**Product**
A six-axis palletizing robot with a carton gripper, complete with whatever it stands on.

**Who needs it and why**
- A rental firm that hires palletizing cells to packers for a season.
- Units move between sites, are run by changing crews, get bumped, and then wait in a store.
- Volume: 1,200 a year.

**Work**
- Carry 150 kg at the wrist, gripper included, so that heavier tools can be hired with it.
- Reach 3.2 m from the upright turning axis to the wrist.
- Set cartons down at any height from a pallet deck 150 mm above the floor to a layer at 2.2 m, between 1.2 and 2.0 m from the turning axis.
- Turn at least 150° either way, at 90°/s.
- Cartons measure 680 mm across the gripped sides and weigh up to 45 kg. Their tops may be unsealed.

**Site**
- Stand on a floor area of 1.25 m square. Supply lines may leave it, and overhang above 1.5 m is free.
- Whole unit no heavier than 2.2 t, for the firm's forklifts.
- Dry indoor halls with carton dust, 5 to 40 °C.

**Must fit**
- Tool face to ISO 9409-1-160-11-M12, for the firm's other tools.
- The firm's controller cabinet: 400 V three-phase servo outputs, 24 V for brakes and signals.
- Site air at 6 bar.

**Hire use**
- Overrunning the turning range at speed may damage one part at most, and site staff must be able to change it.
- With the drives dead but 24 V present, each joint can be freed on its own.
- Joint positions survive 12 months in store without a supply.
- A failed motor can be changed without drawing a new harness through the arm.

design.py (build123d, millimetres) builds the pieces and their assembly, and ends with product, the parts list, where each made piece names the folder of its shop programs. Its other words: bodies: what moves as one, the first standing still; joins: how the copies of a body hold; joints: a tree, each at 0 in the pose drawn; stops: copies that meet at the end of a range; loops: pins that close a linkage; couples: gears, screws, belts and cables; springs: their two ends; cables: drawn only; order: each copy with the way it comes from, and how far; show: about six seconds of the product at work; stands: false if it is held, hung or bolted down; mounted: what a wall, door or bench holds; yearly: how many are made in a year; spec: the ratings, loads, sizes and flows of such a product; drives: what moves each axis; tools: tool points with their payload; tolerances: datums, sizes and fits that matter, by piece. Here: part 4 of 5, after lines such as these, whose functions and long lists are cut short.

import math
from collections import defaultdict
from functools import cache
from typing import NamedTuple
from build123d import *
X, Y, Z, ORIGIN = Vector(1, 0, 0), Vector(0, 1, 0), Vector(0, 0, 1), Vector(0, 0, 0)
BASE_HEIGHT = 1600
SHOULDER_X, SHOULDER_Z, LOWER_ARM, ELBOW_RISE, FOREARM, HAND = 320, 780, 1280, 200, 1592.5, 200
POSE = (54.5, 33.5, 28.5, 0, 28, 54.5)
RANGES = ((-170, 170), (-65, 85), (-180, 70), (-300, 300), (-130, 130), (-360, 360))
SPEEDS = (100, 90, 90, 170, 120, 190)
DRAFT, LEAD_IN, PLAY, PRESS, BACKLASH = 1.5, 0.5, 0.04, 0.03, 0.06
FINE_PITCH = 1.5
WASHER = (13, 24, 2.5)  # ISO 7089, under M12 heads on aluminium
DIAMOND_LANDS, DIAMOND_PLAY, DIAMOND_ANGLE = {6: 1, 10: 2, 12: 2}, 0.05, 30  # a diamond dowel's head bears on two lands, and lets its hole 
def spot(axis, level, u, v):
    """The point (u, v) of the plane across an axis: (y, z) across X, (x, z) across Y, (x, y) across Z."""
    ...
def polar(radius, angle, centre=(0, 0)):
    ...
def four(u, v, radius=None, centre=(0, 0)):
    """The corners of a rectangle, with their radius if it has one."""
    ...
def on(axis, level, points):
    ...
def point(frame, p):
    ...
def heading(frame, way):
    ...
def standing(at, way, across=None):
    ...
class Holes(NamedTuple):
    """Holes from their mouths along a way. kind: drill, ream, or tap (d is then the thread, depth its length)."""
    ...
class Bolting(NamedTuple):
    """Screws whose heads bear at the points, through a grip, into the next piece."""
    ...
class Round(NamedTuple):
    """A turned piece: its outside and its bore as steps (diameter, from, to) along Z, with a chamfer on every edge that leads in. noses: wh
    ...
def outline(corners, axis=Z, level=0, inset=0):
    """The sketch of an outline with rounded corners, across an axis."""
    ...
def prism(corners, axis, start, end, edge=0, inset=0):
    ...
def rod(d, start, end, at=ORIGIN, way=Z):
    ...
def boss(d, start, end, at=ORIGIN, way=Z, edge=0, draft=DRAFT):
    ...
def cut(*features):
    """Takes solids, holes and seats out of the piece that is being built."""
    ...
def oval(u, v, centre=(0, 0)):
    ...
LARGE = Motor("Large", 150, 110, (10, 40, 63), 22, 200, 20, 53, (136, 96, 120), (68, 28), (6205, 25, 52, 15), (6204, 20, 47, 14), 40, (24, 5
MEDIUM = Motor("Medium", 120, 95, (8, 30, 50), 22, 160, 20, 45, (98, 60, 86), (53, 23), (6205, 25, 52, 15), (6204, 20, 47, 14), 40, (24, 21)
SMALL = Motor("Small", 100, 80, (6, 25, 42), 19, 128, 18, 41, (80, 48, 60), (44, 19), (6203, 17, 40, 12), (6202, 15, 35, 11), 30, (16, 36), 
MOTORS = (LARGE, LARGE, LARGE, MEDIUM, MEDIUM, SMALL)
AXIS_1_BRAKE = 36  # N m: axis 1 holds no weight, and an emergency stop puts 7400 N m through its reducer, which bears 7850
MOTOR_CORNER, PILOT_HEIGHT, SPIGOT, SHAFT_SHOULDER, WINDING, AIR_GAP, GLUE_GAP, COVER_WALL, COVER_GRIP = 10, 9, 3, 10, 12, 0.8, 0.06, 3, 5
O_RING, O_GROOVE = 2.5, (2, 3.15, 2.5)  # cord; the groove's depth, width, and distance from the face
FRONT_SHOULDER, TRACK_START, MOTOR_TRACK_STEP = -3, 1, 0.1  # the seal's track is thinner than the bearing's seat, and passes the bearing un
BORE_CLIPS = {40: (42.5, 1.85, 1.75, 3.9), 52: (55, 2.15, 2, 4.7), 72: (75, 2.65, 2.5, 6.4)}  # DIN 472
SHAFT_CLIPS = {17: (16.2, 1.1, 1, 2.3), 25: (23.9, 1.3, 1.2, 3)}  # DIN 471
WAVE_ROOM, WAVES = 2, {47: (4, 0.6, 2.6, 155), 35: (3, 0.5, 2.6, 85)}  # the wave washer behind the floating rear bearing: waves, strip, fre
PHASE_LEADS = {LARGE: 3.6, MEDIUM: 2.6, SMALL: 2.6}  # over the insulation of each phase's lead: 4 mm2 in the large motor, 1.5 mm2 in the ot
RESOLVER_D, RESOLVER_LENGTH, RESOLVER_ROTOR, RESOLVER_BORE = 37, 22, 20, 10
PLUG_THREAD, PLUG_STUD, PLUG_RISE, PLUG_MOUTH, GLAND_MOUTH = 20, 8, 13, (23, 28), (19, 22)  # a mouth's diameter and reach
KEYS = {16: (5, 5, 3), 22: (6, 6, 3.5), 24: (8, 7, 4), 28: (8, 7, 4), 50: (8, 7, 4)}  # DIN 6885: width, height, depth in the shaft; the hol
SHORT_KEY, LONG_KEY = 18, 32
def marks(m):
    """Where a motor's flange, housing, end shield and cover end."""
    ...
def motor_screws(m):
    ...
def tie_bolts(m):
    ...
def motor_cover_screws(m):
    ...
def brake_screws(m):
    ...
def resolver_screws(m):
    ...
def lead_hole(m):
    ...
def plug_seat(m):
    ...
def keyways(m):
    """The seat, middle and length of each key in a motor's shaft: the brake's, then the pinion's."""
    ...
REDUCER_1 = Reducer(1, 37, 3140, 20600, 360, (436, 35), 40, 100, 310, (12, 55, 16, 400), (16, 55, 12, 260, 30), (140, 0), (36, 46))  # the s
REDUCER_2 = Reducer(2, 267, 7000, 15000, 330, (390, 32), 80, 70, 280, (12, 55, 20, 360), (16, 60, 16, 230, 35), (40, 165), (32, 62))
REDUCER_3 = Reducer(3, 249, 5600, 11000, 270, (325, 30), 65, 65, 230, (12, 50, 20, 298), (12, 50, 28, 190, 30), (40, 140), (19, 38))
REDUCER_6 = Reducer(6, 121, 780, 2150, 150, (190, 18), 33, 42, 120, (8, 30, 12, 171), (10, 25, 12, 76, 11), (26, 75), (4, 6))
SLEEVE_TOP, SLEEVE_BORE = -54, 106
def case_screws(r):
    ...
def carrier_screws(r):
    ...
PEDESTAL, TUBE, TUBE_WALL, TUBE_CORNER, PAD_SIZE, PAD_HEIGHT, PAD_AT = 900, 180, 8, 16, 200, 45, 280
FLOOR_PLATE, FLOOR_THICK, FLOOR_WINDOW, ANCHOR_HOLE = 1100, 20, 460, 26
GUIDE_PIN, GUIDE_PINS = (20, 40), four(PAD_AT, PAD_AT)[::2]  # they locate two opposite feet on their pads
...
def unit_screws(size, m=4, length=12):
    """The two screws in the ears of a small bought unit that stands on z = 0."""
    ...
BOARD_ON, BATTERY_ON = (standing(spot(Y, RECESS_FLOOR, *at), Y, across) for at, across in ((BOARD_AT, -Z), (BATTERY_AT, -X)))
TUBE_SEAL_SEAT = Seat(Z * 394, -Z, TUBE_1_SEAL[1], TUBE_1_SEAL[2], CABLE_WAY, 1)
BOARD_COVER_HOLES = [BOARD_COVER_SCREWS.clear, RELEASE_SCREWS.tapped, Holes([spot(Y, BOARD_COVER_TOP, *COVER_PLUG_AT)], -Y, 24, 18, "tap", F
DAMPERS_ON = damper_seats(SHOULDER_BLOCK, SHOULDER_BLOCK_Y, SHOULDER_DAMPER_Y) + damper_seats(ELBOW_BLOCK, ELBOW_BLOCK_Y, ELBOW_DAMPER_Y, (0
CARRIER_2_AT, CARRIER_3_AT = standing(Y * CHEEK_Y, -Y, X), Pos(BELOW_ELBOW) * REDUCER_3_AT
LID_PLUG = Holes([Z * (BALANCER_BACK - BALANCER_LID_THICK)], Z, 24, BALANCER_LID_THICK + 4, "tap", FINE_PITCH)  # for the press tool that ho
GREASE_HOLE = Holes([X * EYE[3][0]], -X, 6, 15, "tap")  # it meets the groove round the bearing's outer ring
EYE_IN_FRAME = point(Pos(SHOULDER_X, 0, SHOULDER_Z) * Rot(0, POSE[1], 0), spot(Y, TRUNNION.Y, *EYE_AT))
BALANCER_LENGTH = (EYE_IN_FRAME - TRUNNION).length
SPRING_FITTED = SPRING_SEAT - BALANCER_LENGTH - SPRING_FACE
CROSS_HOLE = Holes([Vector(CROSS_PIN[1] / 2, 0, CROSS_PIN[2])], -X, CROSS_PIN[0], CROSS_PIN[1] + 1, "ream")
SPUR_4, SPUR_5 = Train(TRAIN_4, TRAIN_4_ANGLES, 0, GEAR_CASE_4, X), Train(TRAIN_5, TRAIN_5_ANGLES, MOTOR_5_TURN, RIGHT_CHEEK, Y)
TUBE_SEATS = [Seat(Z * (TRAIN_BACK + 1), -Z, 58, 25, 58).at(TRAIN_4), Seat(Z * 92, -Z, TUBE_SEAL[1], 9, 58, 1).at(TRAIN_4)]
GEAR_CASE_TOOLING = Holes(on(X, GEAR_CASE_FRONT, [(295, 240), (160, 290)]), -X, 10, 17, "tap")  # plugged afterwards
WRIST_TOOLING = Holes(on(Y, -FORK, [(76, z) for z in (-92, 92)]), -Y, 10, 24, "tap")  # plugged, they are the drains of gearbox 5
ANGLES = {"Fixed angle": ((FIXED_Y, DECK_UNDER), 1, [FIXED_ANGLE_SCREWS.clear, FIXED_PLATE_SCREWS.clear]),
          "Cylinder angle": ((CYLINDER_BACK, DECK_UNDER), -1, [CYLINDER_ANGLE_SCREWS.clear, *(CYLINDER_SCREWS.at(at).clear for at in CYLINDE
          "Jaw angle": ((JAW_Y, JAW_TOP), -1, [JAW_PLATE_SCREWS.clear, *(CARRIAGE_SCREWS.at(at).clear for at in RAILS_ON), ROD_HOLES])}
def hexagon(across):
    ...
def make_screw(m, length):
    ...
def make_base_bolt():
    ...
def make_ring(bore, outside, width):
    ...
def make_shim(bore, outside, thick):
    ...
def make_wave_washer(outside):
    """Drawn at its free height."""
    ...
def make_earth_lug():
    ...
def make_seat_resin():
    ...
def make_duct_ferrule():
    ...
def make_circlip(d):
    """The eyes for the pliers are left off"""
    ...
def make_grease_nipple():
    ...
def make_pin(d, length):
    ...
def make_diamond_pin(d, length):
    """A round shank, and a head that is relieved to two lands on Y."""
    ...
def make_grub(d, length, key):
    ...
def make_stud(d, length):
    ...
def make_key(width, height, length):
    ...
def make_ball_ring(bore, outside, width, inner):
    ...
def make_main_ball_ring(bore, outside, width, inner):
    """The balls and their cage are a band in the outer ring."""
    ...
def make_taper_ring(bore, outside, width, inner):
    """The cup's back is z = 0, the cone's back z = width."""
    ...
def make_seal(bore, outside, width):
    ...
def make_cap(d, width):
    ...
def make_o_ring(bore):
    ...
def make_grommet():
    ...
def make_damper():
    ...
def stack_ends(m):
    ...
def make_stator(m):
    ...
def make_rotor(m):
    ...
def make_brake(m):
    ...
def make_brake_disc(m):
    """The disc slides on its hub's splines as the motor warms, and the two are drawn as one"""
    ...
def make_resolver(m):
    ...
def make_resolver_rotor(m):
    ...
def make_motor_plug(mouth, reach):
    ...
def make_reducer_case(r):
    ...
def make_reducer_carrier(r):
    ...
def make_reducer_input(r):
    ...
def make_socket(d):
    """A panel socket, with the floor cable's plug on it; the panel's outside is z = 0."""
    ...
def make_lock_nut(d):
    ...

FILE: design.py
def make_junction_box():
    with BuildPart() as box:
        add(prism(JUNCTION_BOX, Z, 0, JUNCTION_DEPTH, 3))
        cut(prism(four(54, 62, 4), Z, JUNCTION_DEPTH - 3, JUNCTION_DEPTH), prism(JUNCTION_BOX, Z, 48, 49.5, inset=-1) - prism(JUNCTION_BOX, Z, 48, 49.5, inset=1))
        cut(JUNCTION_SCREWS.clear, *(rod(13, 0, JUNCTION_DEPTH, p) for p in JUNCTION_SCREWS.points))
    return box.part


def make_unit(size, sockets=0):
    """A small unit with two mounting ears, and a row of sockets or knobs on its face."""
    width, length, height = size
    with BuildPart() as unit:
        add(prism(four(width / 2, length / 2, 4), Z, 0, height - 6 * bool(sockets), 2))
        add(prism(four(8, length / 2 + 13, 4), Z, 0, 4))
        for k in range(sockets):
            add(rod(min(width, length / sockets) * 0.6, 0, height, Y * length * ((k + 0.5) / sockets - 0.5)))
        cut(unit_screws(size).clear)
    return unit.part

def make_harness_block():
    """Its ten plugs are drawn mated."""
    with BuildPart() as block:
        add([prism(BLOCK, Y, RECESS_FLOOR, BLOCK_TOP, 2), prism(BLOCK_FOOT, Y, RECESS_FLOOR, RECESS_FLOOR + BLOCK_FOOT_THICK)])
        for y, z, high, wide in BLOCK_PLUGS.values():
            hood = four(high / 2, wide / 2, 4, (y, z))
            add([prism(hood, X, BLOCK_FACE + 4, BLOCK_FACE - 8), prism(hood, X, BLOCK_FACE, BLOCK_FACE - HOOD_LENGTH, 2, 1)])
        cut(BLOCK_SCREWS.clear)
    return block.part


def make_lead_socket():
    """The harness ends in it; the plug of motor 6's lead is drawn mated."""
    d, length = LEAD_PLUG
    with BuildPart() as coupling:
        add(make_unit(LEAD_SOCKET))
        add(boss(d, 0, LEAD_SOCKET[0] / 2 + length, Z * LEAD_SOCKET_RISE, X, 2, 0))
    return coupling.part


def make_release_unit():
    y = RELEASE_SCREWS.points[0].Y
    with BuildPart() as unit:
        add(prism(RELEASE_RIM, Y, y, RELEASE_FACE))
        add(prism(oval(*WINDOW, WINDOW_AT), Y, y + 1, BOARD_COVER_TOP, inset=0.5))
        add([rod(12, y + 1, BOARD_COVER_TOP + 5, Vector(WINDOW_AT[0], 0, WINDOW_AT[1] + (k - 2.5) * BUTTON_PITCH), Y) for k in range(6)])
        cut(RELEASE_SCREWS.clear)
    return unit.part


def rail_section(play=0):
    w, top, h = RAIL[0] / 2 + play, DECK_UNDER, RAIL[1] + play
    side = [(w, top), (w, top - 7), (w - 3, top - 10), (w - 3, top - 13), (w, top - 16), (w, top - h)]
    return side + [(-u, v) for u, v in side[::-1]]


def make_rail():
    return plate_of(rail_section(), Y, *RAIL_ENDS, RAIL_SCREWS.clear, *(rod(11, 0, 10, p, -Z) for p in RAIL_SCREWS.points))


def make_carriage():
    ends = CARRIAGE_Y - CARRIAGE[1] / 2, CARRIAGE_Y + CARRIAGE[1] / 2
    return plate_of(four(CARRIAGE[0] / 2, 17, 1, (0, JAW_TOP + 17)), Y, *ends, prism(rail_section(0.05), Y, *ends), CARRIAGE_SCREWS.tapped)


CYLINDER_AXIS, PISTON_Y = Z * CYLINDER_Z, CYLINDER_BACK + 36


def make_cylinder():
    front = CYLINDER_BACK + CYLINDER_LENGTH
    square = four(CYLINDER / 2, CYLINDER / 2, 6, (0, CYLINDER_Z))
    with BuildPart() as body:
        add(prism(square, Y, CYLINDER_BACK, front, inset=2))
        add([prism(square, Y, CYLINDER_BACK, CYLINDER_BACK + 32), prism(square, Y, front - 32, front), rod(35, front, front + 20, CYLINDER_AXIS, Y)])
        add([rod(15, 0, CYLINDER / 2 + 16, Vector(0, y, CYLINDER_Z), -Z) for y in PORTS_Y])
        cut(rod(CYLINDER_BORE, PISTON_Y, PISTON_Y + STROKE + 30, CYLINDER_AXIS, Y), rod(CYLINDER_ROD + 0.1, PISTON_Y, front + 20, CYLINDER_AXIS, Y), CYLINDER_SCREWS.tapped)
    return body.part


def make_cylinder_rod():
    with BuildPart() as piston:
        add(rod(CYLINDER_BORE - 0.1, PISTON_Y + STROKE, PISTON_Y + STROKE + 30, CYLINDER_AXIS, Y))
        add(rod(CYLINDER_ROD, PISTON_Y + STROKE, ROD_SHOULDER, CYLINDER_AXIS, Y))
        add(rod(ROD_THREAD[0], ROD_SHOULDER, ROD_SHOULDER + ROD_THREAD[2], CYLINDER_AXIS, Y))
    return piston.part


COUPLING_THREAD, COUPLING_STUD = Holes([Z * -ROD_COUPLING[1]], Z, ROD_THREAD[0], ROD_THREAD[2] + 3, "tap", ROD_THREAD[1]), 20


def make_rod_coupling():
    """Its ball and sliding disc lie in the round case."""
    d, length = ROD_COUPLING
    with BuildPart() as coupling:
        extrude(outline(hexagon(19)), length, dir=-Z)
        revolve(Round([(d, 16 - length, -7), (ROD_THREAD[0], -7, COUPLING_STUD)], chamfer=1).section(), Axis.Z)
        cut(COUPLING_THREAD)
    return coupling.part


def make_carton_sensor():
    return lathed(Round([(18, -50, 0), (44, 0, 2), (22, 2, 3.5)]))


BOARD_SCREWS = Bolting(3, 6, on(Z, STANDOFF + BOARD_THICK, BOARD_HOLES), -Z, BOARD_THICK)


def make_standoff():
    with BuildPart() as standoff:
        extrude(outline(hexagon(5.5)), STANDOFF, dir=Z)
        add(rod(3, -6, 0))
        cut(Holes([Z * STANDOFF], -Z, 3, 6, "tap"))
    return standoff.part



BASE = Pos(0, 0, BASE_HEIGHT) * Rot(0, 0, 180)
FRAME = BASE * Rot(0, 0, POSE[0])
ARM = FRAME * Pos(SHOULDER_X, 0, SHOULDER_Z) * Rot(0, POSE[1], 0)
ELBOW = ARM * Pos(BELOW_ELBOW) * Rot(0, POSE[2], 0)
TUBE_FRAME = ELBOW * Pos(ON_AXIS_4) * Rot(POSE[3], 0, 0)
WRIST = TUBE_FRAME * Pos(FOREARM, 0, 0)
TILT = WRIST * Rot(0, POSE[4], 0)
FLANGE = TILT * Rot(POSE[5], 0, 0) * REDUCER_6_AT
CLAMP = FLANGE * SPACER_TO_CLAMP
BALANCER = FRAME * standing(TRUNNION, EYE_IN_FRAME - TRUNNION, Y.cross(EYE_IN_FRAME - TRUNNION))
BALANCER_ROD = BALANCER * Pos(0, 0, BALANCER_LENGTH)
FLOOR = Location()

WHITE, GREY, BLACK = "#e9e9e4 paint", "#b9bcbc paint", "#18191b paint"
IRON, STEEL, C45, GEAR_STEEL, ALLOY = "ductile iron", "mild steel S235", "steel C45", "case-hardening steel 16MnCr5", "alloy steel 42CrMo4"
CAST_ALU, PLATE_ALU, PROFILE_ALU = "aluminium A356", "aluminium 6061-T6", "aluminium 6063-T6"
MADE = [(STEEL, GREY, ["Floor plate", "Post", "Beam", "Mounting pad"]), (STEEL, "#1c3478 paint", ["Cable duct", "Duct lid"]),
        (IRON, WHITE, ["Base", "Frame", "Lower arm", "Elbow housing", "Forearm", "Wrist housing", "Tilt housing", "Balancer housing"]),
        (STEEL, WHITE, ["Connector plate", "Balancer cover", "Conduit arm"]), (STEEL, BLACK, ["Forearm hatch", "Service plate"]), (STEEL, "zinc steel", ["Harness bracket"]),
        (CAST_ALU, WHITE, ["Board cover", "Elbow gear cover", "Wrist gear cover", "Wrist cable cover"]),
        (C45, WHITE, ["Guide tube", "Rod eye", "Trunnion bracket"]), (ALLOY, WHITE, ["Stop pin"]), (C45, "blackened steel", ["Tool flange", "Piston"]),
        (C45, "steel", ["Eye spacer", "Preload sleeve", "Cable tube", "Protection tube", "Tilt trunnion"]), (ALLOY, "steel", ["Spindle"]), (ALLOY, "blackened steel", ["Eye pin"]),
        ("hardened shaft steel", "ground steel", ["Piston rod"]), ("spring steel", "blackened steel", list(SPRINGS)),
        (GEAR_STEEL, "steel", ["Axis 1 pinion", "Centre gear", "Wrist pinion", "Input wheel", "Input shaft", "Idler wheel", "Idler shaft", "Idler axle", "Axis 4 gear", "Axis 5 gear"]),
        ("rubber NBR", "black rubber", ["Side plug", "Front plug", "Friction pad", "Board cover gasket", "Cable cover gasket", "Release gasket", "Harness seal"]), ("FR4", "green", ["Measurement board"]),
        (PLATE_ALU, "anodised aluminium", ["Tool spacer", "Clamp deck", *ANGLES]), (PLATE_ALU, "#cfcfcf paint", ["Fixed plate"]), (PLATE_ALU, BLACK, ["Jaw plate"]),
        *((material, finish, [f"{m.name} motor {piece}" for m in (LARGE, MEDIUM, SMALL)]) for piece, material, finish in
          (("flange", CAST_ALU, WHITE), ("housing", PROFILE_ALU, WHITE), ("shield", CAST_ALU, WHITE), ("cover", "aluminium A380", WHITE), ("shaft", ALLOY, "steel")))]

pieces = {name: {"folder": name.lower().replace(" ", "_"), "material": material, "finish": finish} for material, finish, names in MADE for name in names}
makers = {name: (globals()["make_" + piece["folder"]],) for name, piece in pieces.items()}
places, bodies, joins, joints, couples, drives, cables = defaultdict(list), defaultdict(list), [], [], [], [], []


def bought(name, sold_as, maker, *sizes, **facts):
    pieces[name], makers[name] = {"bought": sold_as, **facts}, (maker, *sizes)
    return name


def put(name, body, *frames):
    """Places copies of a piece on a body, and gives their names."""
    names = [f"{name}-{len(places[name]) + k + 1}" for k in range(len(frames))]
    places[name] += frames
    bodies[body] += names
    return names


def copies(name):
    maker, *sizes = makers[name]
    piece = maker(*sizes)
    return [Part(piece.wrapped.Moved(place.wrapped)) for place in places[name]]


def join(names, other, how):
    joins.extend([name, other[0], how] for name in names)
    return names


def step(names, frame=None, way=Z, travel=150):
    return {"put": names, "from": list(heading(frame, way)), "travel": travel} if frame is not None else {"put": names}


def singly(together):
    return [{**together, "put": [name]} for name in together["put"]]


def group(name, steps, frame, way, travel):
    return [{"group": name, "steps": steps}, step(["@" + name], frame, way, travel)]


def male(d, pitch, start, end):
    return [{"male": True, "d": d, "pitch": pitch, "from": list(start), "to": list(end)}]


def screws(bolting, body, frame, name=None):
    """Class 12.9 from M8 and 8.8 below, tightened to torque with threadlocker; a head that bears on aluminium gets only the torque of class 8.8."""
    m, length = bolting.m, bolting.length
    name = name or bought(f"Screw M{m}x{length}", f"ISO4762 M{m}x{length}", make_screw, m, length, finish="blackened steel" if m > 6 else "zinc steel")
    return step(put(name, body, *(frame * standing(p, -bolting.way) for p in bolting.points)), frame, -bolting.way, length + 2)


def washered(bolting, body, frame):
    name = bought("Washer M12", "ISO7089 M12", make_ring, *WASHER)
    return [step(put(name, body, *(frame * standing(p, bolting.way) for p in bolting.points)), frame, -bolting.way, 10), screws(bolting, body, frame)]


def plugs(holes, body, frame):
    """Set with thread sealant."""
    if holes.fine:
        title, length, socket, grams = {24: ("Oil plug", 12, 12, 32), 10: ("Small oil plug", 8, 5, 4)}[holes.d]
        name = bought(title, f"taper screw plug DIN906 M{holes.d}x{holes.fine}", make_grub, holes.d, length, socket, material="steel", finish="blackened steel", grams=grams, threads=male(holes.d, holes.fine, ORIGIN, Z * -length))
    else:
        name = bought("Drain plug", "ISO4026 M10x12", make_grub, 10, 12, 5)
    return step(put(name, body, *(frame * standing(p - holes.way * (3 if holes.d == 24 else 0), -holes.way) for p in holes.points)), frame, -holes.way, 16)


# Round dowels, keys, seals and bushes are oversize as sold, and are drawn at their seats' sizes


def dowels(d, length, holes, body, frame, into):
    name = bought(f"Dowel {d}x{length}", f"ISO2338 {d}x{length}", make_pin, d, length)
    return step(join(put(name, body, *(frame * standing(p + holes.way * (length / 2), -holes.way) for p in holes.points)), into, "press"), frame, -holes.way, length)


def diamond_dowel(d, length, hole, datum, body, frame, into):
    """Its lands stand square to the line from the pilot or round dowel at `datum`, so the distance between the two may scatter."""
    (p,) = hole.points
    name = bought(f"Diamond dowel {d}x{length}", f"hardened diamond locating pin, shank {d} p6, head {d - DIAMOND_PLAY}, {length} long", make_diamond_pin, d, length, material="steel", finish="ground steel")
    return step(join(put(name, body, frame * standing(p + hole.way * (length / 2), -hole.way, p - datum)), into, "press"), frame, -hole.way, length)


def dowel_pair(d, length, holes, body, frame, into):
    """A round dowel locates, and a diamond dowel clocks."""
    first, second = (holes._replace(points=[p]) for p in holes.points)
    return [dowels(d, length, first, body, frame, into), diamond_dowel(d, length, second, holes.points[0], body, frame, into)]


def key(d, length, body, frame, middle, shaft):
    width, height, depth = KEYS[d]
    name = bought(f"Key {width}x{height}x{length}", f"parallel key DIN 6885 A {width} x {height} x {length}", make_key, width, height, length, material=C45, finish="steel")
    return step(join(put(name, body, frame * Pos(d / 2 - depth, 0, middle)), shaft, "press"), frame, X, 20)


def bearing(number, sizes, frame, fixed, housing, moving, shaft):
    """Both rings of a rolling bearing, pressed to their seats; without a housing the outer ring slides in an H7 seat, held by the preload."""
    kind, maker = {60: ("deep-groove ball", make_main_ball_ring), 222: ("sealed, regreasable spherical roller", make_ball_ring),
                   302: ("taper roller", make_taper_ring), 329: ("taper roller", make_taper_ring)}.get(number // 100, ("", make_ball_ring))
    sold_as = "{} bearing {} x {} x {}, ISO size {}".format(kind, *sizes, number) if kind else f"BEARING {number}"
    facts = dict(material="bearing steel 100Cr6", finish="ground steel") if kind else {}
    outer, inner = (bought(f"Bearing {number} {ring} ring", sold_as, maker, *sizes, ring == "inner", **facts) for ring in ("outer", "inner"))
    cup = put(outer, fixed, frame)
    return (join(cup, housing, "press") if housing else cup) + join(put(inner, moving, frame), shaft, "press")


def seal(sizes, body, frame, housing, track_step=0):
    name = bought("Seal {}x{}x{}".format(*sizes), "rotary shaft seal {} x {} x {}, type A, nbr".format(*sizes), make_seal, sizes[0] - track_step, *sizes[1:], material="rubber NBR", finish="black rubber")
    return join(put(name, body, frame), housing, "press")


def circlip(d, body, frame):
    sold_as = f"bore circlip DIN 472, {d} x {BORE_CLIPS[d][2]}" if d in BORE_CLIPS else f"shaft circlip DIN 471, {d} x {SHAFT_CLIPS[d][2]}"
    return put(bought(f"Circlip {d}", sold_as, make_circlip, d, material="spring steel", finish="blackened steel", flexible=True), body, frame)


def o_ring(d, body, frame, start):
    bore = d - 2 * O_GROOVE[0]
    return put(bought(f"O ring {bore}", f"ORING {bore}x{O_RING}", make_o_ring, bore, material="rubber NBR"), body, frame * Pos(0, 0, start + O_GROOVE[1] / 2))


def shim(sizes, body, frame):
    return put(bought(f"Shim {sizes[0]}", "shim ring DIN 988 {} x {} x {}".format(*sizes), make_shim, *sizes, material="steel", finish="steel"), body, frame)


def bush(width, body, frame, housing):
    name = bought(f"Bush 50x55x{width}", f"wrapped bush, PTFE-lined, 50 x 55 x {width}", make_ring, BUSH[0] + PLAY, BUSH[1], width, material="steel-backed bronze", finish="bronze")
    return join(put(name, body, frame), housing, "press")


def harness_bracket(body, frame):
    ring = bought("Cable grommet", "split rubber cable grommet, bore 36, for a 44 mm hole in 3 mm sheet", make_grommet, material="rubber NBR", finish="black rubber", grams=18)
    return [step(put("Harness bracket", body, frame), frame, Z, 200), screws(TAB_SCREWS, body, frame), step(put(ring, body, frame * standing(Z * TAB_RISE, X)), frame, X, 14)]


def unit(name, sold_as, size, sockets, grams, body, frame, length=12):
    bought(name, sold_as, make_unit, size, sockets, material="PA6-GF30", finish="black plastic", grams=grams)
    return [step(put(name, body, frame), frame, Z, 120), screws(unit_screws(size, length=length), body, frame)]


def hinge(name, fixed, moving, frame, way=Z, **more):
    joints.append({"name": name, "type": "hinge", "on": fixed, "moves": moving, "at": list(frame.position), "axis": list(heading(frame, way)), **more})


def meshed(gear, turn, toward, other):
    """How far the other gear is turned, to mesh with a gear that is turned by `turn` and sees it at the angle `toward`."""
    return toward + 180 + 180 / other.teeth + (toward - turn) * gear.teeth / other.teeth


LINKS = ("base", "frame", "lower arm", "elbow", "forearm", "tilt", "flange")
for n, (at, way) in enumerate(((FRAME, Z), (ARM, Y), (ELBOW, Y), (TUBE_FRAME, X), (TILT, Y), (FLANGE, Z))):
    hinge(f"axis {n + 1}", LINKS[n], LINKS[n + 1], at, way, range=[end - POSE[n] for end in RANGES[n]])
SPUR_RATIO = math.prod(wheel.teeth / pinion.teeth for wheel, pinion in STAGES)
RATIOS = (REDUCER_1.ratio * CENTRE_GEAR.teeth / PINION_1.teeth, REDUCER_2.ratio, REDUCER_3.ratio, SPUR_RATIO, SPUR_RATIO, REDUCER_6.ratio)
EFFICIENCY = (0.85, 0.85, 0.85, 0.94, 0.94, 0.85)
GEARS_BEAR = [(r.torque, 2.5 * r.torque) if r else (SPUR_PEAK, SPUR_PEAK) for r in (REDUCER_1, REDUCER_2, REDUCER_3, None, None, REDUCER_6)]
mouths = {}


def reducer_piece(r, part):
    maker, finish, kilos = {"case": (make_reducer_case, WHITE, r.kilos[0]), "carrier": (make_reducer_carrier, "steel", r.kilos[1]), "input gear": (make_reducer_input, "steel", None)}[part]
    threads = carrier_screws(r).tapped.threads() if part == "carrier" else CENTRE_SCREWS.tapped.threads() if (r, part) == (REDUCER_1, "input gear") else []
    return bought(f"Reducer {r.axis} {part}", f"two-stage cycloidal reducer with main bearings and seal, {r.torque} N m for 6000 h, {2.5 * r.torque:g} N m holding and starting, {r.tilt} N m tilting, ratio {r.ratio}, {r.flange[0]} mm", maker, r,
                  material="steel", finish=finish, threads=threads, **({"grams": kilos * 1000} if kilos else {}))


def motor(axis, at, plug_way, turn=0, reducer=None):
    """Builds an axis' motor with its pinion, and screws it to its link. Housing, end shield and cover are closed with flange sealant, which isn't drawn"""
    m, body, rotor = MOTORS[axis - 1], LINKS[max(axis - 1, 1) if axis != 3 else 3], f"rotor {axis}"
    spin, (_, rear, back, _), size, (outside, _, stack) = at * Rot(0, 0, turn), marks(m), m.name + " motor ", m.stator
    flange, housing, shield, cover = (put(size + piece, body, at) for piece in ("flange", "housing", "shield", "cover"))
    shaft = put(size + "shaft", rotor, spin)
    kit = f"frameless servo motor {outside} x {stack}, 400 V, {m.torque[0]} N m rated, {m.torque[1]} N m peak, with thermistor"
    brake_name, holds = ("Axis 1 brake", AXIS_1_BRAKE) if axis == 1 else (size + "brake", m.holds)
    brake, resolver = f"spring-applied holding brake {holds} N m, 24 V, floating disc on a splined hub, bore {m.hub}", f"resolver size 15, bore 10, ears {m.rear[2] + 11} apart"
    stator = join(put(bought(size + "stator", kit, make_stator, m, material="laminated steel and copper", finish="copper", grams=round(outside**2 * stack * 0.0042, -1)), body, at), housing, "glue")
    magnets = join(put(bought(size + "rotor", kit, make_rotor, m, material="steel with neodymium magnets", finish="nickel", grams=round(outside**2 * stack * 0.0016, -1)), rotor, spin), shaft, "glue")
    brakes = put(bought(brake_name, brake, make_brake, m, material=STEEL, finish="zinc steel", grams=round(outside**2 * m.brake * 0.0036, -1), threads=brake_screws(m).tapped.threads()), body, at)
    brakes += join(put(bought(brake_name + " disc", brake, make_brake_disc, m, material="steel hub with linings", finish="dark grey", grams=outside * 3), rotor, spin), shaft, "press")
    sensor = put(bought(size + "resolver", resolver, make_resolver, m, material="steel and copper", finish="steel", grams=90), body, at)
    sensor += join(put(bought(size + "resolver rotor", resolver, make_resolver_rotor, m, material="steel and copper", finish="copper", grams=30), rotor, spin), shaft, "glue")
    ties = tie_bolts(m)
    tie = bought(size + "tie bolt", f"socket head tie bolt M5 x {ties.length}, 8.8", make_screw, 5, ties.length, material="steel", finish="zinc steel", threads=male(5, 0.8, Z * (22 - ties.length), Z * -ties.length))
    entry, sold_as, mouth = (("Motor gland", "angled cable gland M20 x 1.5, IP68, for a lead of 9 mm", GLAND_MOUTH) if axis == 6 else
                             ("Motor connector", "angled hybrid motor connector M20 x 1.5, keyed, 630 V 30 A, 60 A peak, with earth, brake and resolver pins", PLUG_MOUTH))
    plug = bought(entry, sold_as, make_motor_plug, *mouth, material="zinc", finish="dark grey", grams=90, threads=male(PLUG_THREAD, FINE_PITCH, ORIGIN, Z * -PLUG_STUD))
    *_, free, newtons = WAVES[m.rear[2]]
    wave = bought(f"Wave washer {m.rear[2]}", f"wave spring washer for a {m.rear[2]} mm bearing seat, {free} high, {newtons} N at {WAVE_ROOM}", make_wave_washer, m.rear[2], material="spring steel", finish="blackened steel", flexible=True)
    locked, floating = at * Pos(0, 0, FRONT_SHOULDER - m.front[3]), at * Pos(0, 0, rear + SPIGOT - m.rear[3])
    plug_on = at * standing(plug_seat(m), X, plug_way)
    mouths[axis] = via(body, plug_on, (mouth[1], 0, PLUG_RISE, -X))
    keys = [key(d, length, rotor, spin, middle, shaft) for d, middle, length in keyways(m)]
    pinion = join(put(reducer_piece(reducer, "input gear") if reducer else "Axis 1 pinion" if axis == 1 else "Wrist pinion", rotor, spin), shaft, "glue" if m is MEDIUM else "press")
    pinned = [dowels(*CROSS_PIN[:2], CROSS_HOLE._replace(points=[Z * CROSS_PIN[2]]), rotor, spin, shaft)] if m is MEDIUM else []
    # A tube backs the inner ring while the shaft goes in, and the pinion goes on while the shaft's bare tail stands on the press, so no force passes the balls.
    # The resolver's rotor is turned to the magnets' zero before its bond sets
    steps = [step(flange), step(bearing(m.front[0], m.front[1:], locked, body, flange, rotor, shaft), at, -Z, 40), step(circlip(m.front[2], body, locked * standing(Z * -PLAY, -Z)), at, -Z, 20),
             *group(f"shaft {axis}", [step(shaft), step(magnets, at, Z, 260), keys[0]], at, -Z, 100), step(circlip(m.front[1], rotor, spin * Pos(0, 0, FRONT_SHOULDER + PLAY)), at, Z, 70),
             step(seal((m.front[1], m.seal, 7), body, at * Pos(0, 0, 1.5), flange, MOTOR_TRACK_STEP), at, Z, 70), step(o_ring(m.pilot, body, at, O_GROOVE[2]), at, Z, 70), *keys[1:], step(pinion, at, Z, 60), *pinned,
             *group(f"stator {axis}", [step(housing), step(stator, at, Z, 200)], at, -Z, 300),
             step(brakes, at, -Z, 120), step(bearing(m.rear[0], m.rear[1:], floating, body, None, rotor, shaft), at, -Z, 70), step(put(wave, body, floating * Pos(0, 0, -WAVE_ROOM)), at, -Z, 50),
             step(shield, at, -Z, 70), screws(ties, body, at, tie), screws(brake_screws(m), body, at), step(sensor, at, -Z, 40), screws(resolver_screws(m), body, at),
             step(cover, at, -Z, 60), screws(motor_cover_screws(m), body, at), step(put(plug, body, plug_on), at, X, 20)]
    hinge(rotor, body, rotor, at)
    rated, peak = (min(round(torque * RATIOS[axis - 1] * EFFICIENCY[axis - 1], -1), most) for torque, most in zip(m.torque, GEARS_BEAR[axis - 1]))
    drives.append({"joint": f"axis {axis}", "by": stator + magnets, "rated": rated, "peak": peak, "speed": SPEEDS[axis - 1], "brake": True})
    inlet, hole = plug_seat(m) - X * PLUG_STUD, lead_hole(m).points[0]
    for y in (-PHASE_LEADS[m] - 0.2, 0, PHASE_LEADS[m] + 0.2):
        cable(PHASE_LEADS[m], "orange rubber", via(body, at, (inlet.X, y, inlet.Z + 2, -X), (hole.X - 1, y, back - 5, Z), (hole.X + 2.4, y, rear, Z), (hole.X + 2.4, y, stack_ends(m)[0] - WINDING, Z)))
    cable(2, "red rubber", via(body, at, (inlet.X, 0, inlet.Z - 2.5, -X), (hole.X - 4.6, 0, back - 4, Z), (hole.X - 4.6, 0, rear + SPIGOT, Z)))
    cable(2, "green rubber", via(body, at, (inlet.X, 5, inlet.Z - 2.5, -X), (RESOLVER_D / 2 - 0.7, 5, inlet.Z, -X)))
    return [*group(f"motor {axis}", steps, at, -Z, 420), screws(motor_screws(m), body, at)], pinion


def via(body, frame, *stops):
    """Points of a cable's route in a link's frame, each with its direction if that is given."""
    return [(body, point(frame, stop[:3]), heading(frame, stop[3]) if stop[3:] else None) for stop in stops]


def grommet(body, frame, side):
    return via(body, frame, *((side * x, 0, TAB_RISE, X * side) for x in (-10, 10)))


def faired(route):
    """A route with a direction at every point."""
    chords = [ORIGIN, *((b[1] - a[1]).normalized() for a, b in zip(route, route[1:])), ORIGIN]
    return [(body, p, way or (chords[k] + chords[k + 1]).normalized()) for k, (body, p, way) in enumerate(route)]


def strand(route, radius, angle):
    """One cable of a bundle, laid beside the bundle's middle without twist."""
    across, laid = Z, []
    for body, p, way in faired(route):
        across = (across - way * across.dot(way)).normalized()
        u, v = polar(radius, angle)
        laid.append((body, p + across * u + way.cross(across) * v, way))
    return laid


def cable(d, finish, route):
    cables.append({"d": d, "finish": finish, "through": [[body, list(p), list(way)] for body, p, way in faired(route)]})


def reducer(r, case_body, case_at, carrier_body, carrier_at):
    return put(reducer_piece(r, "case"), case_body, case_at) + put(reducer_piece(r, "carrier"), carrier_body, carrier_at)


def direct_drive(r, body, at, carrier_body, carrier_at, motor_at, plug_way):
    """A reducer on its link, and the steps of the motor that drives it on the axis."""
    parts = reducer(r, body, at, carrier_body, carrier_at)
    motor_steps, pinion = motor(r.axis, motor_at, plug_way, reducer=r)
    couples.append({"follows": f"rotor {r.axis}", "drive": f"axis {r.axis}", "ratio": -r.ratio if r.axis == 2 else r.ratio, "between": pinion + parts[1:], "unit": True})
    return [*group(f"reducer {r.axis}", [step(parts), step(o_ring(r.body, body, at, -10), at, -Z, 100)], at, Z, 250), screws(case_screws(r), body, at)], motor_steps

def spur_drive(axis, train, body, link, housing, gear, gear_turn, plug_way, gear_steps):
    """The output gear, the idler, the input shaft and the motor of a spur train. It runs in oil; the cover's flange sealant isn't drawn"""
    idler, first, at, input_at = f"idler {axis}", f"input {axis}", link * train.idler, link * train.input
    turns = [gear_turn]
    for (wheel, pinion), toward in zip(STAGES, train.angles):
        turns.append(meshed(wheel, turns[-1], toward, pinion))
    spin, input_spin = at * Rot(0, 0, turns[1]), input_at * Rot(0, 0, turns[2])
    shaft, input_shaft = put("Idler shaft", idler, spin), put("Input shaft", first, input_spin)
    wheel, input_wheel = join(put("Idler wheel", idler, spin), shaft, "press"), join(put("Input wheel", first, input_spin), input_shaft, "press")
    inner_cup, inner_cone = bearing(30203, INPUT_BEARING, input_at * Pos(0, 0, TRAIN_FLOOR - INPUT_BEARING[2]), body, housing, first, input_shaft)
    outer_cup, outer_cone = bearing(30203, INPUT_BEARING, input_at * standing(Z * (INPUT_CONE + INPUT_BEARING[2]), -Z), body, None, first, input_shaft)
    cage = bought("Needle cage", "needle roller and cage bearing K {} x {} x {}".format(*NEEDLES), make_ring, *NEEDLES, material="bearing steel 100Cr6", finish="ground steel", grams=30)
    washer = bought("Thrust washer", "hardened thrust washer AS {} x {} x {}".format(*THRUST_WASHER), make_shim, *THRUST_WASHER, material="spring steel", finish="ground steel")
    motor_steps, pinion = motor(axis, link * train.motor, plug_way, turns[3] - train.turn)
    hinge(idler, body, idler, at)
    hinge(first, body, first, input_at)
    sense = heading(train.frame, Z).dot(train.axis)
    couples.append({"follows": idler, "drive": f"axis {axis}", "ratio": -round(sense) * OUTPUT.teeth / IDLER.teeth, "between": shaft + gear})
    couples.append({"follows": first, "drive": idler, "ratio": -WHEEL.teeth / INPUT_PINION.teeth, "between": input_shaft + wheel})
    couples.append({"follows": f"rotor {axis}", "drive": first, "ratio": -INPUT_WHEEL.teeth / PINION.teeth, "between": pinion + input_wheel})
    cages = [step(put(cage, idler, at * standing(Z * land + way * 0.2, way)), at, way, 40) for land, way in zip(NEEDLE_LAND, (-Z, Z))]
    # The taper roller bearings come apart: both cones are pressed onto the input shaft on the bench and the inner cup into the housing, so no force passes the rollers
    pressed = [step(input_shaft), key(INPUT_SEAT, SHORT_KEY, first, input_spin, INPUT_KEY_AT, input_shaft), step(input_wheel, at, -Z, 50), step([inner_cone], at, -Z, 30), step([outer_cone], at, Z, 30)]
    eased = {name: list(point(at, (*polar(INPUT_EASED[0], train.angles[1]), INPUT_EASED[1])) - at.position) for s in pressed for name in s["put"]}
    idler_built, idler_lowered = group(idler, [step(shaft), key(IDLER_SEAT, SHORT_KEY, idler, spin, IDLER_KEY_AT, shaft), step(wheel, at, Z, 50), *cages], at, Z, 120)
    return [step([inner_cup], at, Z, 70), *gear_steps, *group(first, pressed, at, Z, 120),
            step(put("Idler axle", body, link * train.axle), at, Z, 70), step(put(washer, body, at * Pos(0, 0, TRAIN_FLOOR)), at, Z, 90),
            idler_built, {**idler_lowered, "aside": eased},
            step(put(washer, body, at * standing(Z * TRAIN_ROOF, -Z)), at, Z, 30), step([outer_cup], at, Z, 30), *motor_steps, *dowel_pair(*DOWEL, train.dowels(-1), body, link, housing),
            step(shim(INPUT_SHIM, body, input_at * Pos(0, 0, INPUT_CONE + INPUT_BEARING[2])), at, Z, 20)]


def cover_screws(train, body, link):
    """A gear cover's screws, and the one that clamps the idler's axle."""
    at = link * train.axle
    washer = bought("Sealing washer", "bonded sealing washer {} x {} x {}".format(*SEAL_WASHER), make_ring, *SEAL_WASHER, material="steel", finish="zinc steel")
    return [screws(train.screws, body, link), step(put(washer, body, at * Pos(0, 0, TRAIN_BACK)), at, Z, 10), screws(AXLE_SCREW, body, at)]


def pedestal():
    """Fillet welds all round, MIG; then the four pads are tapped and reamed through one template, and their seats are cast in one plane."""
    plate = put("Floor plate", "base", FLOOR)
    posts = join(put("Post", "base", *(Pos(*p, FLOOR_THICK) for p in four(POST_AT, POST_AT))), plate, "weld")
    beams = put("Beam", "base", *(Rot(0, 0, 90 * k) * standing((POST_AT, 0, BEAM_TOP - TUBE / 2), Y, X) for k in range(4)))
    pads = put("Mounting pad", "base", *(Rot(0, 0, 90 * k) * Pos(PAD_AT, PAD_AT, BEAM_TOP) for k in range(4)))
    for k in range(4):
        join([posts[k], posts[k - 1], pads[k], pads[k - 1], beams[k - 1]], beams[k:], "weld")
    resin = bought("Seat resin", "steel-filled epoxy chocking resin, 150 N/mm2", make_seat_resin, material="epoxy resin", finish="grey plastic", grams=95)
    seats = [join(put(resin, "base", place), [pad], "glue") for pad, place in zip(pads, places["Mounting pad"])]
    duct = join(put("Cable duct", "base", DUCT_ON), posts[3:], "weld")
    ferrule = bought("Duct ferrule", "slit edge-protection insert for a duct 100 x 30 x 2", make_duct_ferrule, material="TPE", finish="black rubber", grams=10)
    ends = [standing(((PEDESTAL + DUCT[0]) / 2, DUCT_Y, z), way, X) for z, way in ((DUCT_START, -Z), (DUCT_START + DUCT_LENGTH, Z))]
    return [step(plate), step(posts, FLOOR), *(step([beam], FLOOR, Z, 250) for beam in beams), step(pads, FLOOR), step(duct, FLOOR, X),
            *({**step(seat), "in_place": "poured"} for seat in seats), step(put(ferrule, "base", *ends), FLOOR, X, 40),
            step(put("Duct lid", "base", DUCT_ON), FLOOR, X, 40), *(screws(row, "base", DUCT_ON) for row in DUCT_SCREWS),
            *(dowels(*GUIDE_PIN, PAD_PIN_HOLE, "base", Pos(*p, BEAM_TOP), [pad]) for p, pad in zip(GUIDE_PINS, pads[::2]))]


def base_and_frame():
    """Reducer 1's carrier and the protection tube are bedded in the base with sealant, which isn't drawn"""
    at, base, frame = FRAME * REDUCER_1_AT, put("Base", "base", BASE), put("Frame", "frame", FRAME)
    parts = reducer(REDUCER_1, "frame", at, "base", BASE * REDUCER_1_AT)
    sleeve, gear = put(reducer_piece(REDUCER_1, "input gear"), "centre gear", at), put("Centre gear", "centre gear", at)
    motor_steps, pinion = motor(1, FRAME * MOTOR_1_ON, Z, meshed(CENTRE_GEAR, 0, -MOTOR_1_ANGLE, PINION_1) - 90)
    hinge("centre gear", "frame", "centre gear", at)
    couples.append({"follows": "centre gear", "drive": "axis 1", "ratio": REDUCER_1.ratio, "between": sleeve + parts[1:], "unit": True})
    couples.append({"follows": "rotor 1", "drive": "centre gear", "ratio": -CENTRE_GEAR.teeth / PINION_1.teeth, "between": pinion + gear})
    gearbox = [step(parts + sleeve), *group("centre gear", [step(gear), diamond_dowel(*DOWEL, CENTRE_DOWEL, Z * SLEEVE_TOP, "centre gear", at, gear)], at, -Z, 40),
               screws(CENTRE_SCREWS, "centre gear", at), step(o_ring(REDUCER_1.body, "frame", at, -10), at, -Z, 100)]
    grub = bought("Set screw", f"ISO4026 M10x{STOP_SCREW_LENGTH}", make_grub, 10, STOP_SCREW_LENGTH, 5)
    turning = [step(frame), step(seal(TUBE_1_SEAL, "frame", FRAME * standing(TUBE_SEAL_SEAT.floor, -Z), frame), FRAME, -Z), *group("reducer 1", gearbox, at, Z, 120), screws(case_screws(REDUCER_1), "frame", at),
               step(put("Stop pin", "frame", FRAME * Pos(STOP_PIN_X, 0, 0)), FRAME, -Z, 60),
               step(put(grub, "frame", FRAME * standing(STOP_DIMPLE.points[0] + X * (STOP_PIN_X + STOP_SCREW_LENGTH - STOP_DIMPLE.depth - 0.5), X)), FRAME, X, 30)]
    plate = put("Connector plate", "base", BASE)
    sold_as = {"Power socket": "630 V 35 A, 60 A peak, 24 pins and earth", "Signal socket": "24 V 3 A, 12 pins", "Customer socket": "24 V 3 A and air 10 bar"}
    panel = [step(plate)]
    for name, (y, z, d) in SOCKETS.items():
        face = BASE * standing((TAIL_END - TAIL_PLATE_THICK, y, z), -X)
        bought(name, f"keyed panel socket with plug, {sold_as[name]}", make_socket, d, material="zinc", finish="dark grey", grams=8 * d, threads=male(d, FINE_PITCH, ORIGIN, Z * -SOCKET_ENDS[0]))
        nut = bought(f"Lock nut M{d}", f"gland lock nut M{d} x 1.5", make_lock_nut, d, material="brass", finish="nickel", threads=Holes([ORIGIN], Z, d, SOCKET_NUT, "tap", FINE_PITCH).threads())
        panel += [step(put(name, "base", face), face, Z, 40), step(put(nut, "base", face * Pos(0, 0, -TAIL_PLATE_THICK - SOCKET_NUT)), face, -Z, 30)]
    box = bought("Junction box", "junction box IP65, 156 x 174 x 66, with terminals and air inlet", make_junction_box, material="PC", finish="white plastic", grams=900)
    lug = bought("Earth lug", "ring terminal M8 for a protective earth wire of 6 mm2", make_earth_lug, material="copper", finish="tin", grams=6)
    foot = [step(base), step(join(put("Protection tube", "base", BASE), base, "press"), BASE), *group("turning frame", turning, BASE, Z, 260), screws(carrier_screws(REDUCER_1), "base", BASE * REDUCER_1_AT),
            step(put(lug, "base", BASE * standing(EARTH_SCREW.points[0], Z, Y)), BASE, -Z, 170), screws(EARTH_SCREW, "base", BASE)]
    return [*group("foot", foot, BASE, Z, 100),
            *singly(step(put(bought("Base washer", "ISO7089 M24", make_ring, 25, 44, 4), "base", *(BASE * Pos(*p, SOLE_TOP) for p in BASE_BOLTS)), BASE, Z, 90)),
            *singly(step(put(bought("Base bolt", "ISO4017 M24x100", make_base_bolt, finish="blackened steel"), "base", *(BASE * Pos(*p, SOLE_TOP + 4) for p in BASE_BOLTS)), BASE, Z, 125)),
            *group("connector panel", panel, BASE, -X, 60), screws(TAIL_SCREWS, "base", BASE), step(put(box, "base", BASE * JUNCTION_ON), BASE, Y), screws(JUNCTION_SCREWS, "base", BASE * JUNCTION_ON),
            plugs(BASE_PLUG, "base", BASE), *(plugs(holes, "frame", FRAME) for holes in FRAME_PLUGS), *motor_steps, *harness_bracket("frame", FRAME * FRAME_TAB)]


def lower_arm():
    arm = put("Lower arm", "lower arm", ARM)
    gearbox, motor_steps = direct_drive(REDUCER_2, "frame", FRAME * REDUCER_2_AT, "lower arm", ARM * CARRIER_2_AT, FRAME * MOTOR_2_ON, Y)
    damper = bought("Damper", "rubber buffer 40 x 20, one stud M8", make_damper, material="rubber NR", finish="grey rubber", grams=60, threads=male(8, 1.25, ORIGIN, Z * -DAMPER_STUD))
    side = join(put("Side plug", "lower arm", *(ARM * standing(spot(Y, WINDOW_SEAT, *at), Y, X) for at in ARM_WINDOWS)), arm, "press")
    front = join(put("Front plug", "lower arm", ARM * standing(spot(X, FRONT_SEAT, *FRONT_WINDOW_AT), X, Y)), arm, "press")
    ring = bought("Ear ring", "hardened inner ring IR {} x {} x {}".format(*EAR_RING), make_ring, *EAR_RING, material="bearing steel 100Cr6", finish="ground steel")
    fitted = [step(arm), step(join(put(ring, "lower arm", ARM * EYE_PIN_ON * Pos(0, 0, EAR_RING_AT)), arm, "press"), ARM, -Y, 190),
              *(step(put(damper, "lower arm", ARM * at), ARM * at, Z, 16) for at in DAMPERS_ON), step(side, ARM, Y, 20), step(front, ARM, X, 20)]
    return [*gearbox, *group("lower arm", fitted, ARM, -Y, 250), screws(carrier_screws(REDUCER_2), "lower arm", ARM * CARRIER_2_AT), *motor_steps,
            *(s for at in ARM_TABS for s in harness_bracket("lower arm", ARM * at))]


def upper_arm():
    """The spindle's flange is bedded on the forearm with flange sealant, which isn't drawn"""
    along, train = TUBE_FRAME * ALONG_X, ELBOW * TRAIN_4
    housing, cover, spindle = put("Elbow housing", "elbow", ELBOW), put("Elbow gear cover", "elbow", ELBOW), put("Spindle", "forearm", along)
    gear = put("Axis 4 gear", "forearm", train * Rot(0, 0, -POSE[3]))
    front = bearing(32928, SPINDLE_BEARING, along * Pos(0, 0, FRONT_BEARING_X), "elbow", housing, "forearm", spindle)
    rear = bearing(32928, SPINDLE_BEARING, along * standing(Z * (REAR_BEARING_X + SPINDLE_BEARING[2]), -Z), "elbow", housing, "forearm", spindle)
    tube = [step(put("Forearm", "forearm", TUBE_FRAME)), step(spindle, along, -Z, 30), screws(FOREARM_SCREWS, "forearm", along), step(front, along, -Z, 280),
            step(put("Forearm hatch", "forearm", TUBE_FRAME), TUBE_FRAME, Y, 30), screws(HATCH_SCREWS, "forearm", TUBE_FRAME)]
    gearbox, motor_3 = direct_drive(REDUCER_3, "elbow", ELBOW * REDUCER_3_AT, "lower arm", ARM * CARRIER_3_AT, ELBOW * MOTOR_3_ON, -Y)
    output = [*group("gear 4", [step(gear), step(join(put("Cable tube", "forearm", train), gear, "press"), train, -Z, 100), step(o_ring(TUBE_HEAD, "forearm", train, TUBE_GROOVE), train, -Z, 20)], train, Z, 60),
              screws(SLEEVE_SCREWS, "forearm", along)]
    steps = [step(housing), plugs(GEAR_CASE_TOOLING, "elbow", ELBOW), plugs(ELBOW_PLUGS, "elbow", ELBOW), step(seal(SPINDLE_SEAL, "elbow", along * standing(Z * FOREARM_START, -Z), housing), along, Z, 30),
             *group("forearm", tube, along, Z, 320), step(rear, along, -Z, 200), step(shim(SPINDLE_SHIM, "forearm", along * Pos(0, 0, SPINDLE_END)), along, -Z, 170),
             *group("sleeve", [step(put("Preload sleeve", "forearm", along)), step(o_ring(SLEEVE_SPIGOT, "forearm", along, SLEEVE_GROOVE), along, Z, 20)], along, -Z, 170),
             *spur_drive(4, SPUR_4, "elbow", ELBOW, housing, gear, -POSE[3], Y, output),
             *group("elbow cover", [step(cover), step(seal(TUBE_SEAL, "elbow", ELBOW * standing(TUBE_SEATS[1].floor, X), cover), ELBOW, X, 40)], ELBOW, -X, 60), *cover_screws(SPUR_4, "elbow", ELBOW),
             plugs(GEAR_CASE_PLUGS, "elbow", ELBOW), *gearbox, *motor_3, *harness_bracket("elbow", ELBOW * ELBOW_TAB),
             *unit("Tool coupling", "connector block for the tool's conduit, keyed plug 24 V 3 A and air 10 bar", COUPLING, 0, 140, "elbow", ELBOW * COUPLING_ON)]
    return [*group("upper arm", steps, ELBOW, Y, 200), screws(carrier_screws(REDUCER_3), "lower arm", ARM * CARRIER_3_AT)]


def wrist():
    housing, cover, tilt = put("Wrist housing", "forearm", WRIST), put("Wrist gear cover", "forearm", WRIST), put("Tilt housing", "tilt", TILT)
    gear, trunnion = put("Axis 5 gear", "tilt", TILT * TRAIN_5), put("Tilt trunnion", "tilt", TILT * ALONG_Y)
    gearbox, motor_6 = direct_drive(REDUCER_6, "tilt", TILT * REDUCER_6_AT, "flange", FLANGE, TILT * MOTOR_6_ON, Z)
    cap = bought("Gear cap", "rubber-covered sealing cap {} x {}".format(*GEAR_CAP), make_cap, *GEAR_CAP, material="rubber NBR", finish="black rubber", grams=70)
    plug = bought("Cable plug", "slit rubber sealing insert for one cable, {} x {} x {}".format(*CABLE_PLUG), make_ring, *CABLE_PLUG, material="rubber NBR", finish="black rubber")
    socket = bought("Motor 6 socket", "hybrid connector M15, socket on a foot with keyed plug, 630 V 14 A, with earth, brake and resolver pins", make_lead_socket, material="PA6-GF30", finish="black plastic", grams=70)
    flange = put("Tool flange", "flange", FLANGE)
    hand = [step(tilt), *gearbox, *motor_6, *(plugs(holes, "tilt", TILT) for holes in TILT_PLUGS),
            *group("tool flange", [step(flange), diamond_dowel(*DOWEL, FLANGE_DOWEL, Z * REDUCER_6.out, "flange", FLANGE, flange)], FLANGE, Z, 30), screws(carrier_screws(REDUCER_6), "flange", FLANGE)]
    steps = [step(housing), plugs(WRIST_TOOLING, "forearm", WRIST), *(step(seal(TILT_SEAL, "forearm", WRIST * standing(way * (FORK_BOSS + 0.5), way), housing, TILT_TRACK_STEP), WRIST, way, 100) for way in (Y, -Y)),
             *group("hand", hand, TILT, X, 320)]
    # Both main bearings are pressed onto their journals on the bench, and slide into cheeks that are warmed by 40 K, so no force passes the balls
    right, left = (step(bearing(6020, TILT_BEARING, WRIST * standing(way * TILT_BEARING_Y, way), "forearm", housing, "tilt", shaft), WRIST, -way, 60) for way, shaft in ((-Y, gear), (Y, trunnion)))
    output = [*group("gear 5", [step(gear), right], WRIST, -Y, 110), {**dowels(10, 40, GEAR_5_DOWELS, "tilt", TILT * TRAIN_5, tilt), "travel": 110}, screws(GEAR_5_SCREWS, "tilt", TILT * TRAIN_5),
              step(join(put(cap, "tilt", TILT * TRAIN_5 * standing(Z * (GEAR_CAP_Z - LEAD_IN), -Z)), gear, "press"), WRIST, -Y, 30)]
    journal = [*group("trunnion", [step(trunnion), step(seal(OUTER_SEAL, "forearm", WRIST * standing(Y * OUTER_SEAL_Y, -Y), housing), WRIST, -Y, 70),
                                   step(shim(TILT_SHIM, "tilt", TILT * ALONG_Y * Pos(0, 0, TILT_RING_END)), WRIST, -Y, 60), left], WRIST, Y, 110),
               screws(TRUNNION_SCREWS, "tilt", TILT * ALONG_Y), step(join(put(plug, "tilt", TILT * ALONG_Y * Pos(0, 0, CABLE_PLUG_Y)), trunnion, "press"), WRIST, Y, 60)]
    steps += [*journal, *spur_drive(5, SPUR_5, "forearm", WRIST, housing, gear, -POSE[4], -Y, output), step(cover, WRIST, -Y, 60), *cover_screws(SPUR_5, "forearm", WRIST), plugs(WRIST_PLUG, "forearm", WRIST),
              step(put(socket, "forearm", WRIST * LEAD_SOCKET_ON), WRIST, Y, 60), screws(unit_screws(LEAD_SOCKET), "forearm", WRIST * LEAD_SOCKET_ON),
              step(put("Cable cover gasket", "forearm", WRIST), WRIST, Y, 20), step(put("Wrist cable cover", "forearm", WRIST), WRIST, Y, 50), screws(CABLE_COVER_SCREWS, "forearm", WRIST),
              step(put("Conduit arm", "forearm", WRIST), WRIST, -Y, 30), screws(CONDUIT_ARM_SCREWS, "forearm", WRIST), *harness_bracket("forearm", WRIST * WRIST_TAB)]
    return [*dowel_pair(10, 24, WRIST_DOWELS, "forearm", TUBE_FRAME, ["Forearm-1"]), *group("wrist", steps, WRIST, X, 60), *singly(screws(WRIST_SCREWS, "forearm", TUBE_FRAME))]

def balancer():
    """The piston goes in under a press, and a press tool through the cover holds the springs until the eye is pinned; the order leaves both out"""
    body, moving, pin_at = "balancer", "balancer rod", ARM * EYE_PIN_ON
    housing, guide, eye, pin = put("Balancer housing", body, BALANCER), put("Guide tube", body, BALANCER), put("Rod eye", moving, BALANCER_ROD), put("Eye pin", "lower arm", pin_at)
    piston = [step(put("Piston rod", moving, BALANCER_ROD)), step(put("Piston", moving, BALANCER_ROD), BALANCER, -Z, 30), screws(PISTON_SCREW, moving, BALANCER_ROD)]
    thread, pitch, length = EYE_STUD
    stud = bought("Eye stud", f"stud DIN 976 M{thread} x {pitch} x {length}, class 10.9, rolled", make_stud, thread, length, material=ALLOY, finish="blackened steel", threads=male(thread, pitch, ORIGIN, Z * -length))
    clip = bought("Eye circlip", "bore circlip DIN 472, 72 x 2.5", make_circlip, EYE_BEARING[1], material="spring steel", finish="blackened steel", flexible=True)
    nipple = bought("Grease nipple", "flush grease nipple M6, DIN 3405 A", make_grease_nipple, material="steel", finish="zinc steel", threads=male(6, 1, ORIGIN, Z * -6))
    wiper = bought("Rod wiper", "metal-cased rod wiper {} x {} x {}, nbr".format(*WIPER), make_seal, *WIPER, material="rubber NBR", finish="black rubber")
    cap = bought("Journal cap", "rubber-covered sealing cap {} x {}".format(*JOURNAL_CAP), make_cap, *JOURNAL_CAP, material="rubber NBR", finish=WHITE, grams=18)
    bushes = [step(bush(GUIDE_BUSH, body, BALANCER * standing(Z * land, way), guide), BALANCER, way, 80) for land, way in zip(GUIDE_LAND, (-Z, Z))]
    rings = bearing(22207, EYE_BEARING, pin_at * Pos(0, 0, -EYE_BEARING[2] / 2), moving, eye, "lower arm", pin)
    steps = [step(housing), *group("guide", [step(guide), *bushes], BALANCER, Z, 170), screws(GUIDE_SCREWS, body, BALANCER),
             *(step(put(name, body, BALANCER * Pos(0, 0, SPRING_SEAT - back - SPRING_FITTED)), BALANCER, -Z, 520) for name, back in SETBACKS.items()), *group("piston", piston, BALANCER, -Z, 640),
             step(join(put(wiper, body, BALANCER * Pos(0, 0, WIPER_AT)), guide, "press"), BALANCER, Z, 80),
             step(put("Balancer cover", body, BALANCER), BALANCER, -Z, 40), screws(LID_SCREWS, body, BALANCER), plugs(LID_PLUG, body, BALANCER),
             step(put(stud, moving, BALANCER_ROD * Pos(0, 0, ROD_ENDS[1] + length / 2)), BALANCER, Z, 40),  # with threadlocker; the eye is tightened against the rod's flats
             *group("eye", [step(eye), step(rings, BALANCER, -Y, 40), step(put(clip, moving, BALANCER_ROD * standing(Y * -(EYE_RING_END + 0.1), -Y)), BALANCER, -Y, 20),
                            step(put(nipple, moving, BALANCER_ROD * standing(GREASE_HOLE.points[0], X)), BALANCER, X, 12), step(put("Eye spacer", "lower arm", pin_at), pin_at, Z, 20)], BALANCER, Z, 40)]
    for k, at in enumerate(BRACKETS_ON):
        bracket = put("Trunnion bracket", "frame", FRAME * at)
        steps += group(f"bracket {k + 1}", [step(bracket), step(bush(JOURNAL_BUSH, "frame", FRAME * at * Pos(0, 0, JOURNAL_SEAL[2]), bracket), FRAME * at, Z, 50),
                                            step(seal(JOURNAL_SEAL, "frame", FRAME * at, bracket, PLAY), FRAME * at, -Z, 10),
                                            step(join(put(cap, "frame", FRAME * at * standing(Z * BRACKET_WIDTH, -Z)), bracket, "press"), FRAME * at, Z, 10)], FRAME * at, Z, 60)
    hinge("balancer swing", "frame", body, BALANCER, Y, range=[-5, 28])
    joints.append({"name": "balancer stroke", "type": "slide", "on": body, "moves": moving, "at": list(BALANCER.position), "axis": list(heading(BALANCER, Z)), "range": [-42, 158]})
    return [*group("balancer", steps, FRAME, -X, 600), *(screws(BRACKET_SCREWS, "frame", FRAME * at) for at in BRACKETS_ON),
            step(pin, pin_at, -Z, 210), screws(EYE_PIN_SCREW, "lower arm", pin_at)]


def electrics():
    at = FRAME * BOARD_ON
    standoff = bought("Standoff", "hexagon standoff M3 x 10, male and female", make_standoff, material="brass", finish="nickel", threads=male(3, 0.5, ORIGIN, Z * -6) + BOARD_SCREWS._replace(points=[Z * (STANDOFF + BOARD_THICK)]).tapped.threads())
    release = bought("Brake release unit", "brake release unit, six sealed push buttons, IP67 from the front, 24 V 2 A", make_release_unit, material="PA6-GF30", finish="black plastic", grams=120)
    block = bought("Harness block", "harness connector block, ten sockets with keyed and latched plugs, 630 V 35 A, 60 A peak", make_harness_block, material="PA6-GF30", finish="black plastic", grams=750)
    lid = [step(put("Board cover", "frame", FRAME)), step(put("Release gasket", "frame", FRAME), FRAME, -Y, 20), step(put(release, "frame", FRAME), FRAME, -Y, 40),
           screws(RELEASE_SCREWS, "frame", FRAME), plugs(BOARD_COVER_HOLES[2], "frame", FRAME)]
    window = FRAME * standing(spot(Y, REAR_WEB_Y[0], *HARNESS_WINDOW[:2]), -Y, X)
    return [step(join(put("Harness seal", "frame", window), ["Frame-1"], "press"), window, Z, 20), step(put(standoff, "frame", *(at * Pos(*p) for p in BOARD_HOLES)), at), step(put("Measurement board", "frame", at * Pos(0, 0, STANDOFF)), at), screws(BOARD_SCREWS, "frame", at),
            step(put(block, "frame", FRAME), FRAME, Y, 120), screws(BLOCK_SCREWS, "frame", FRAME),
            *unit("Battery", "lithium battery pack 7.2 V 2.6 Ah with protection and keyed plug", BATTERY, 0, 60, "frame", FRAME * BATTERY_ON),
            step(put("Board cover gasket", "frame", FRAME), FRAME, Y, 20), *group("board cover", lid, FRAME, Y, 200), screws(BOARD_COVER_SCREWS, "frame", FRAME)]
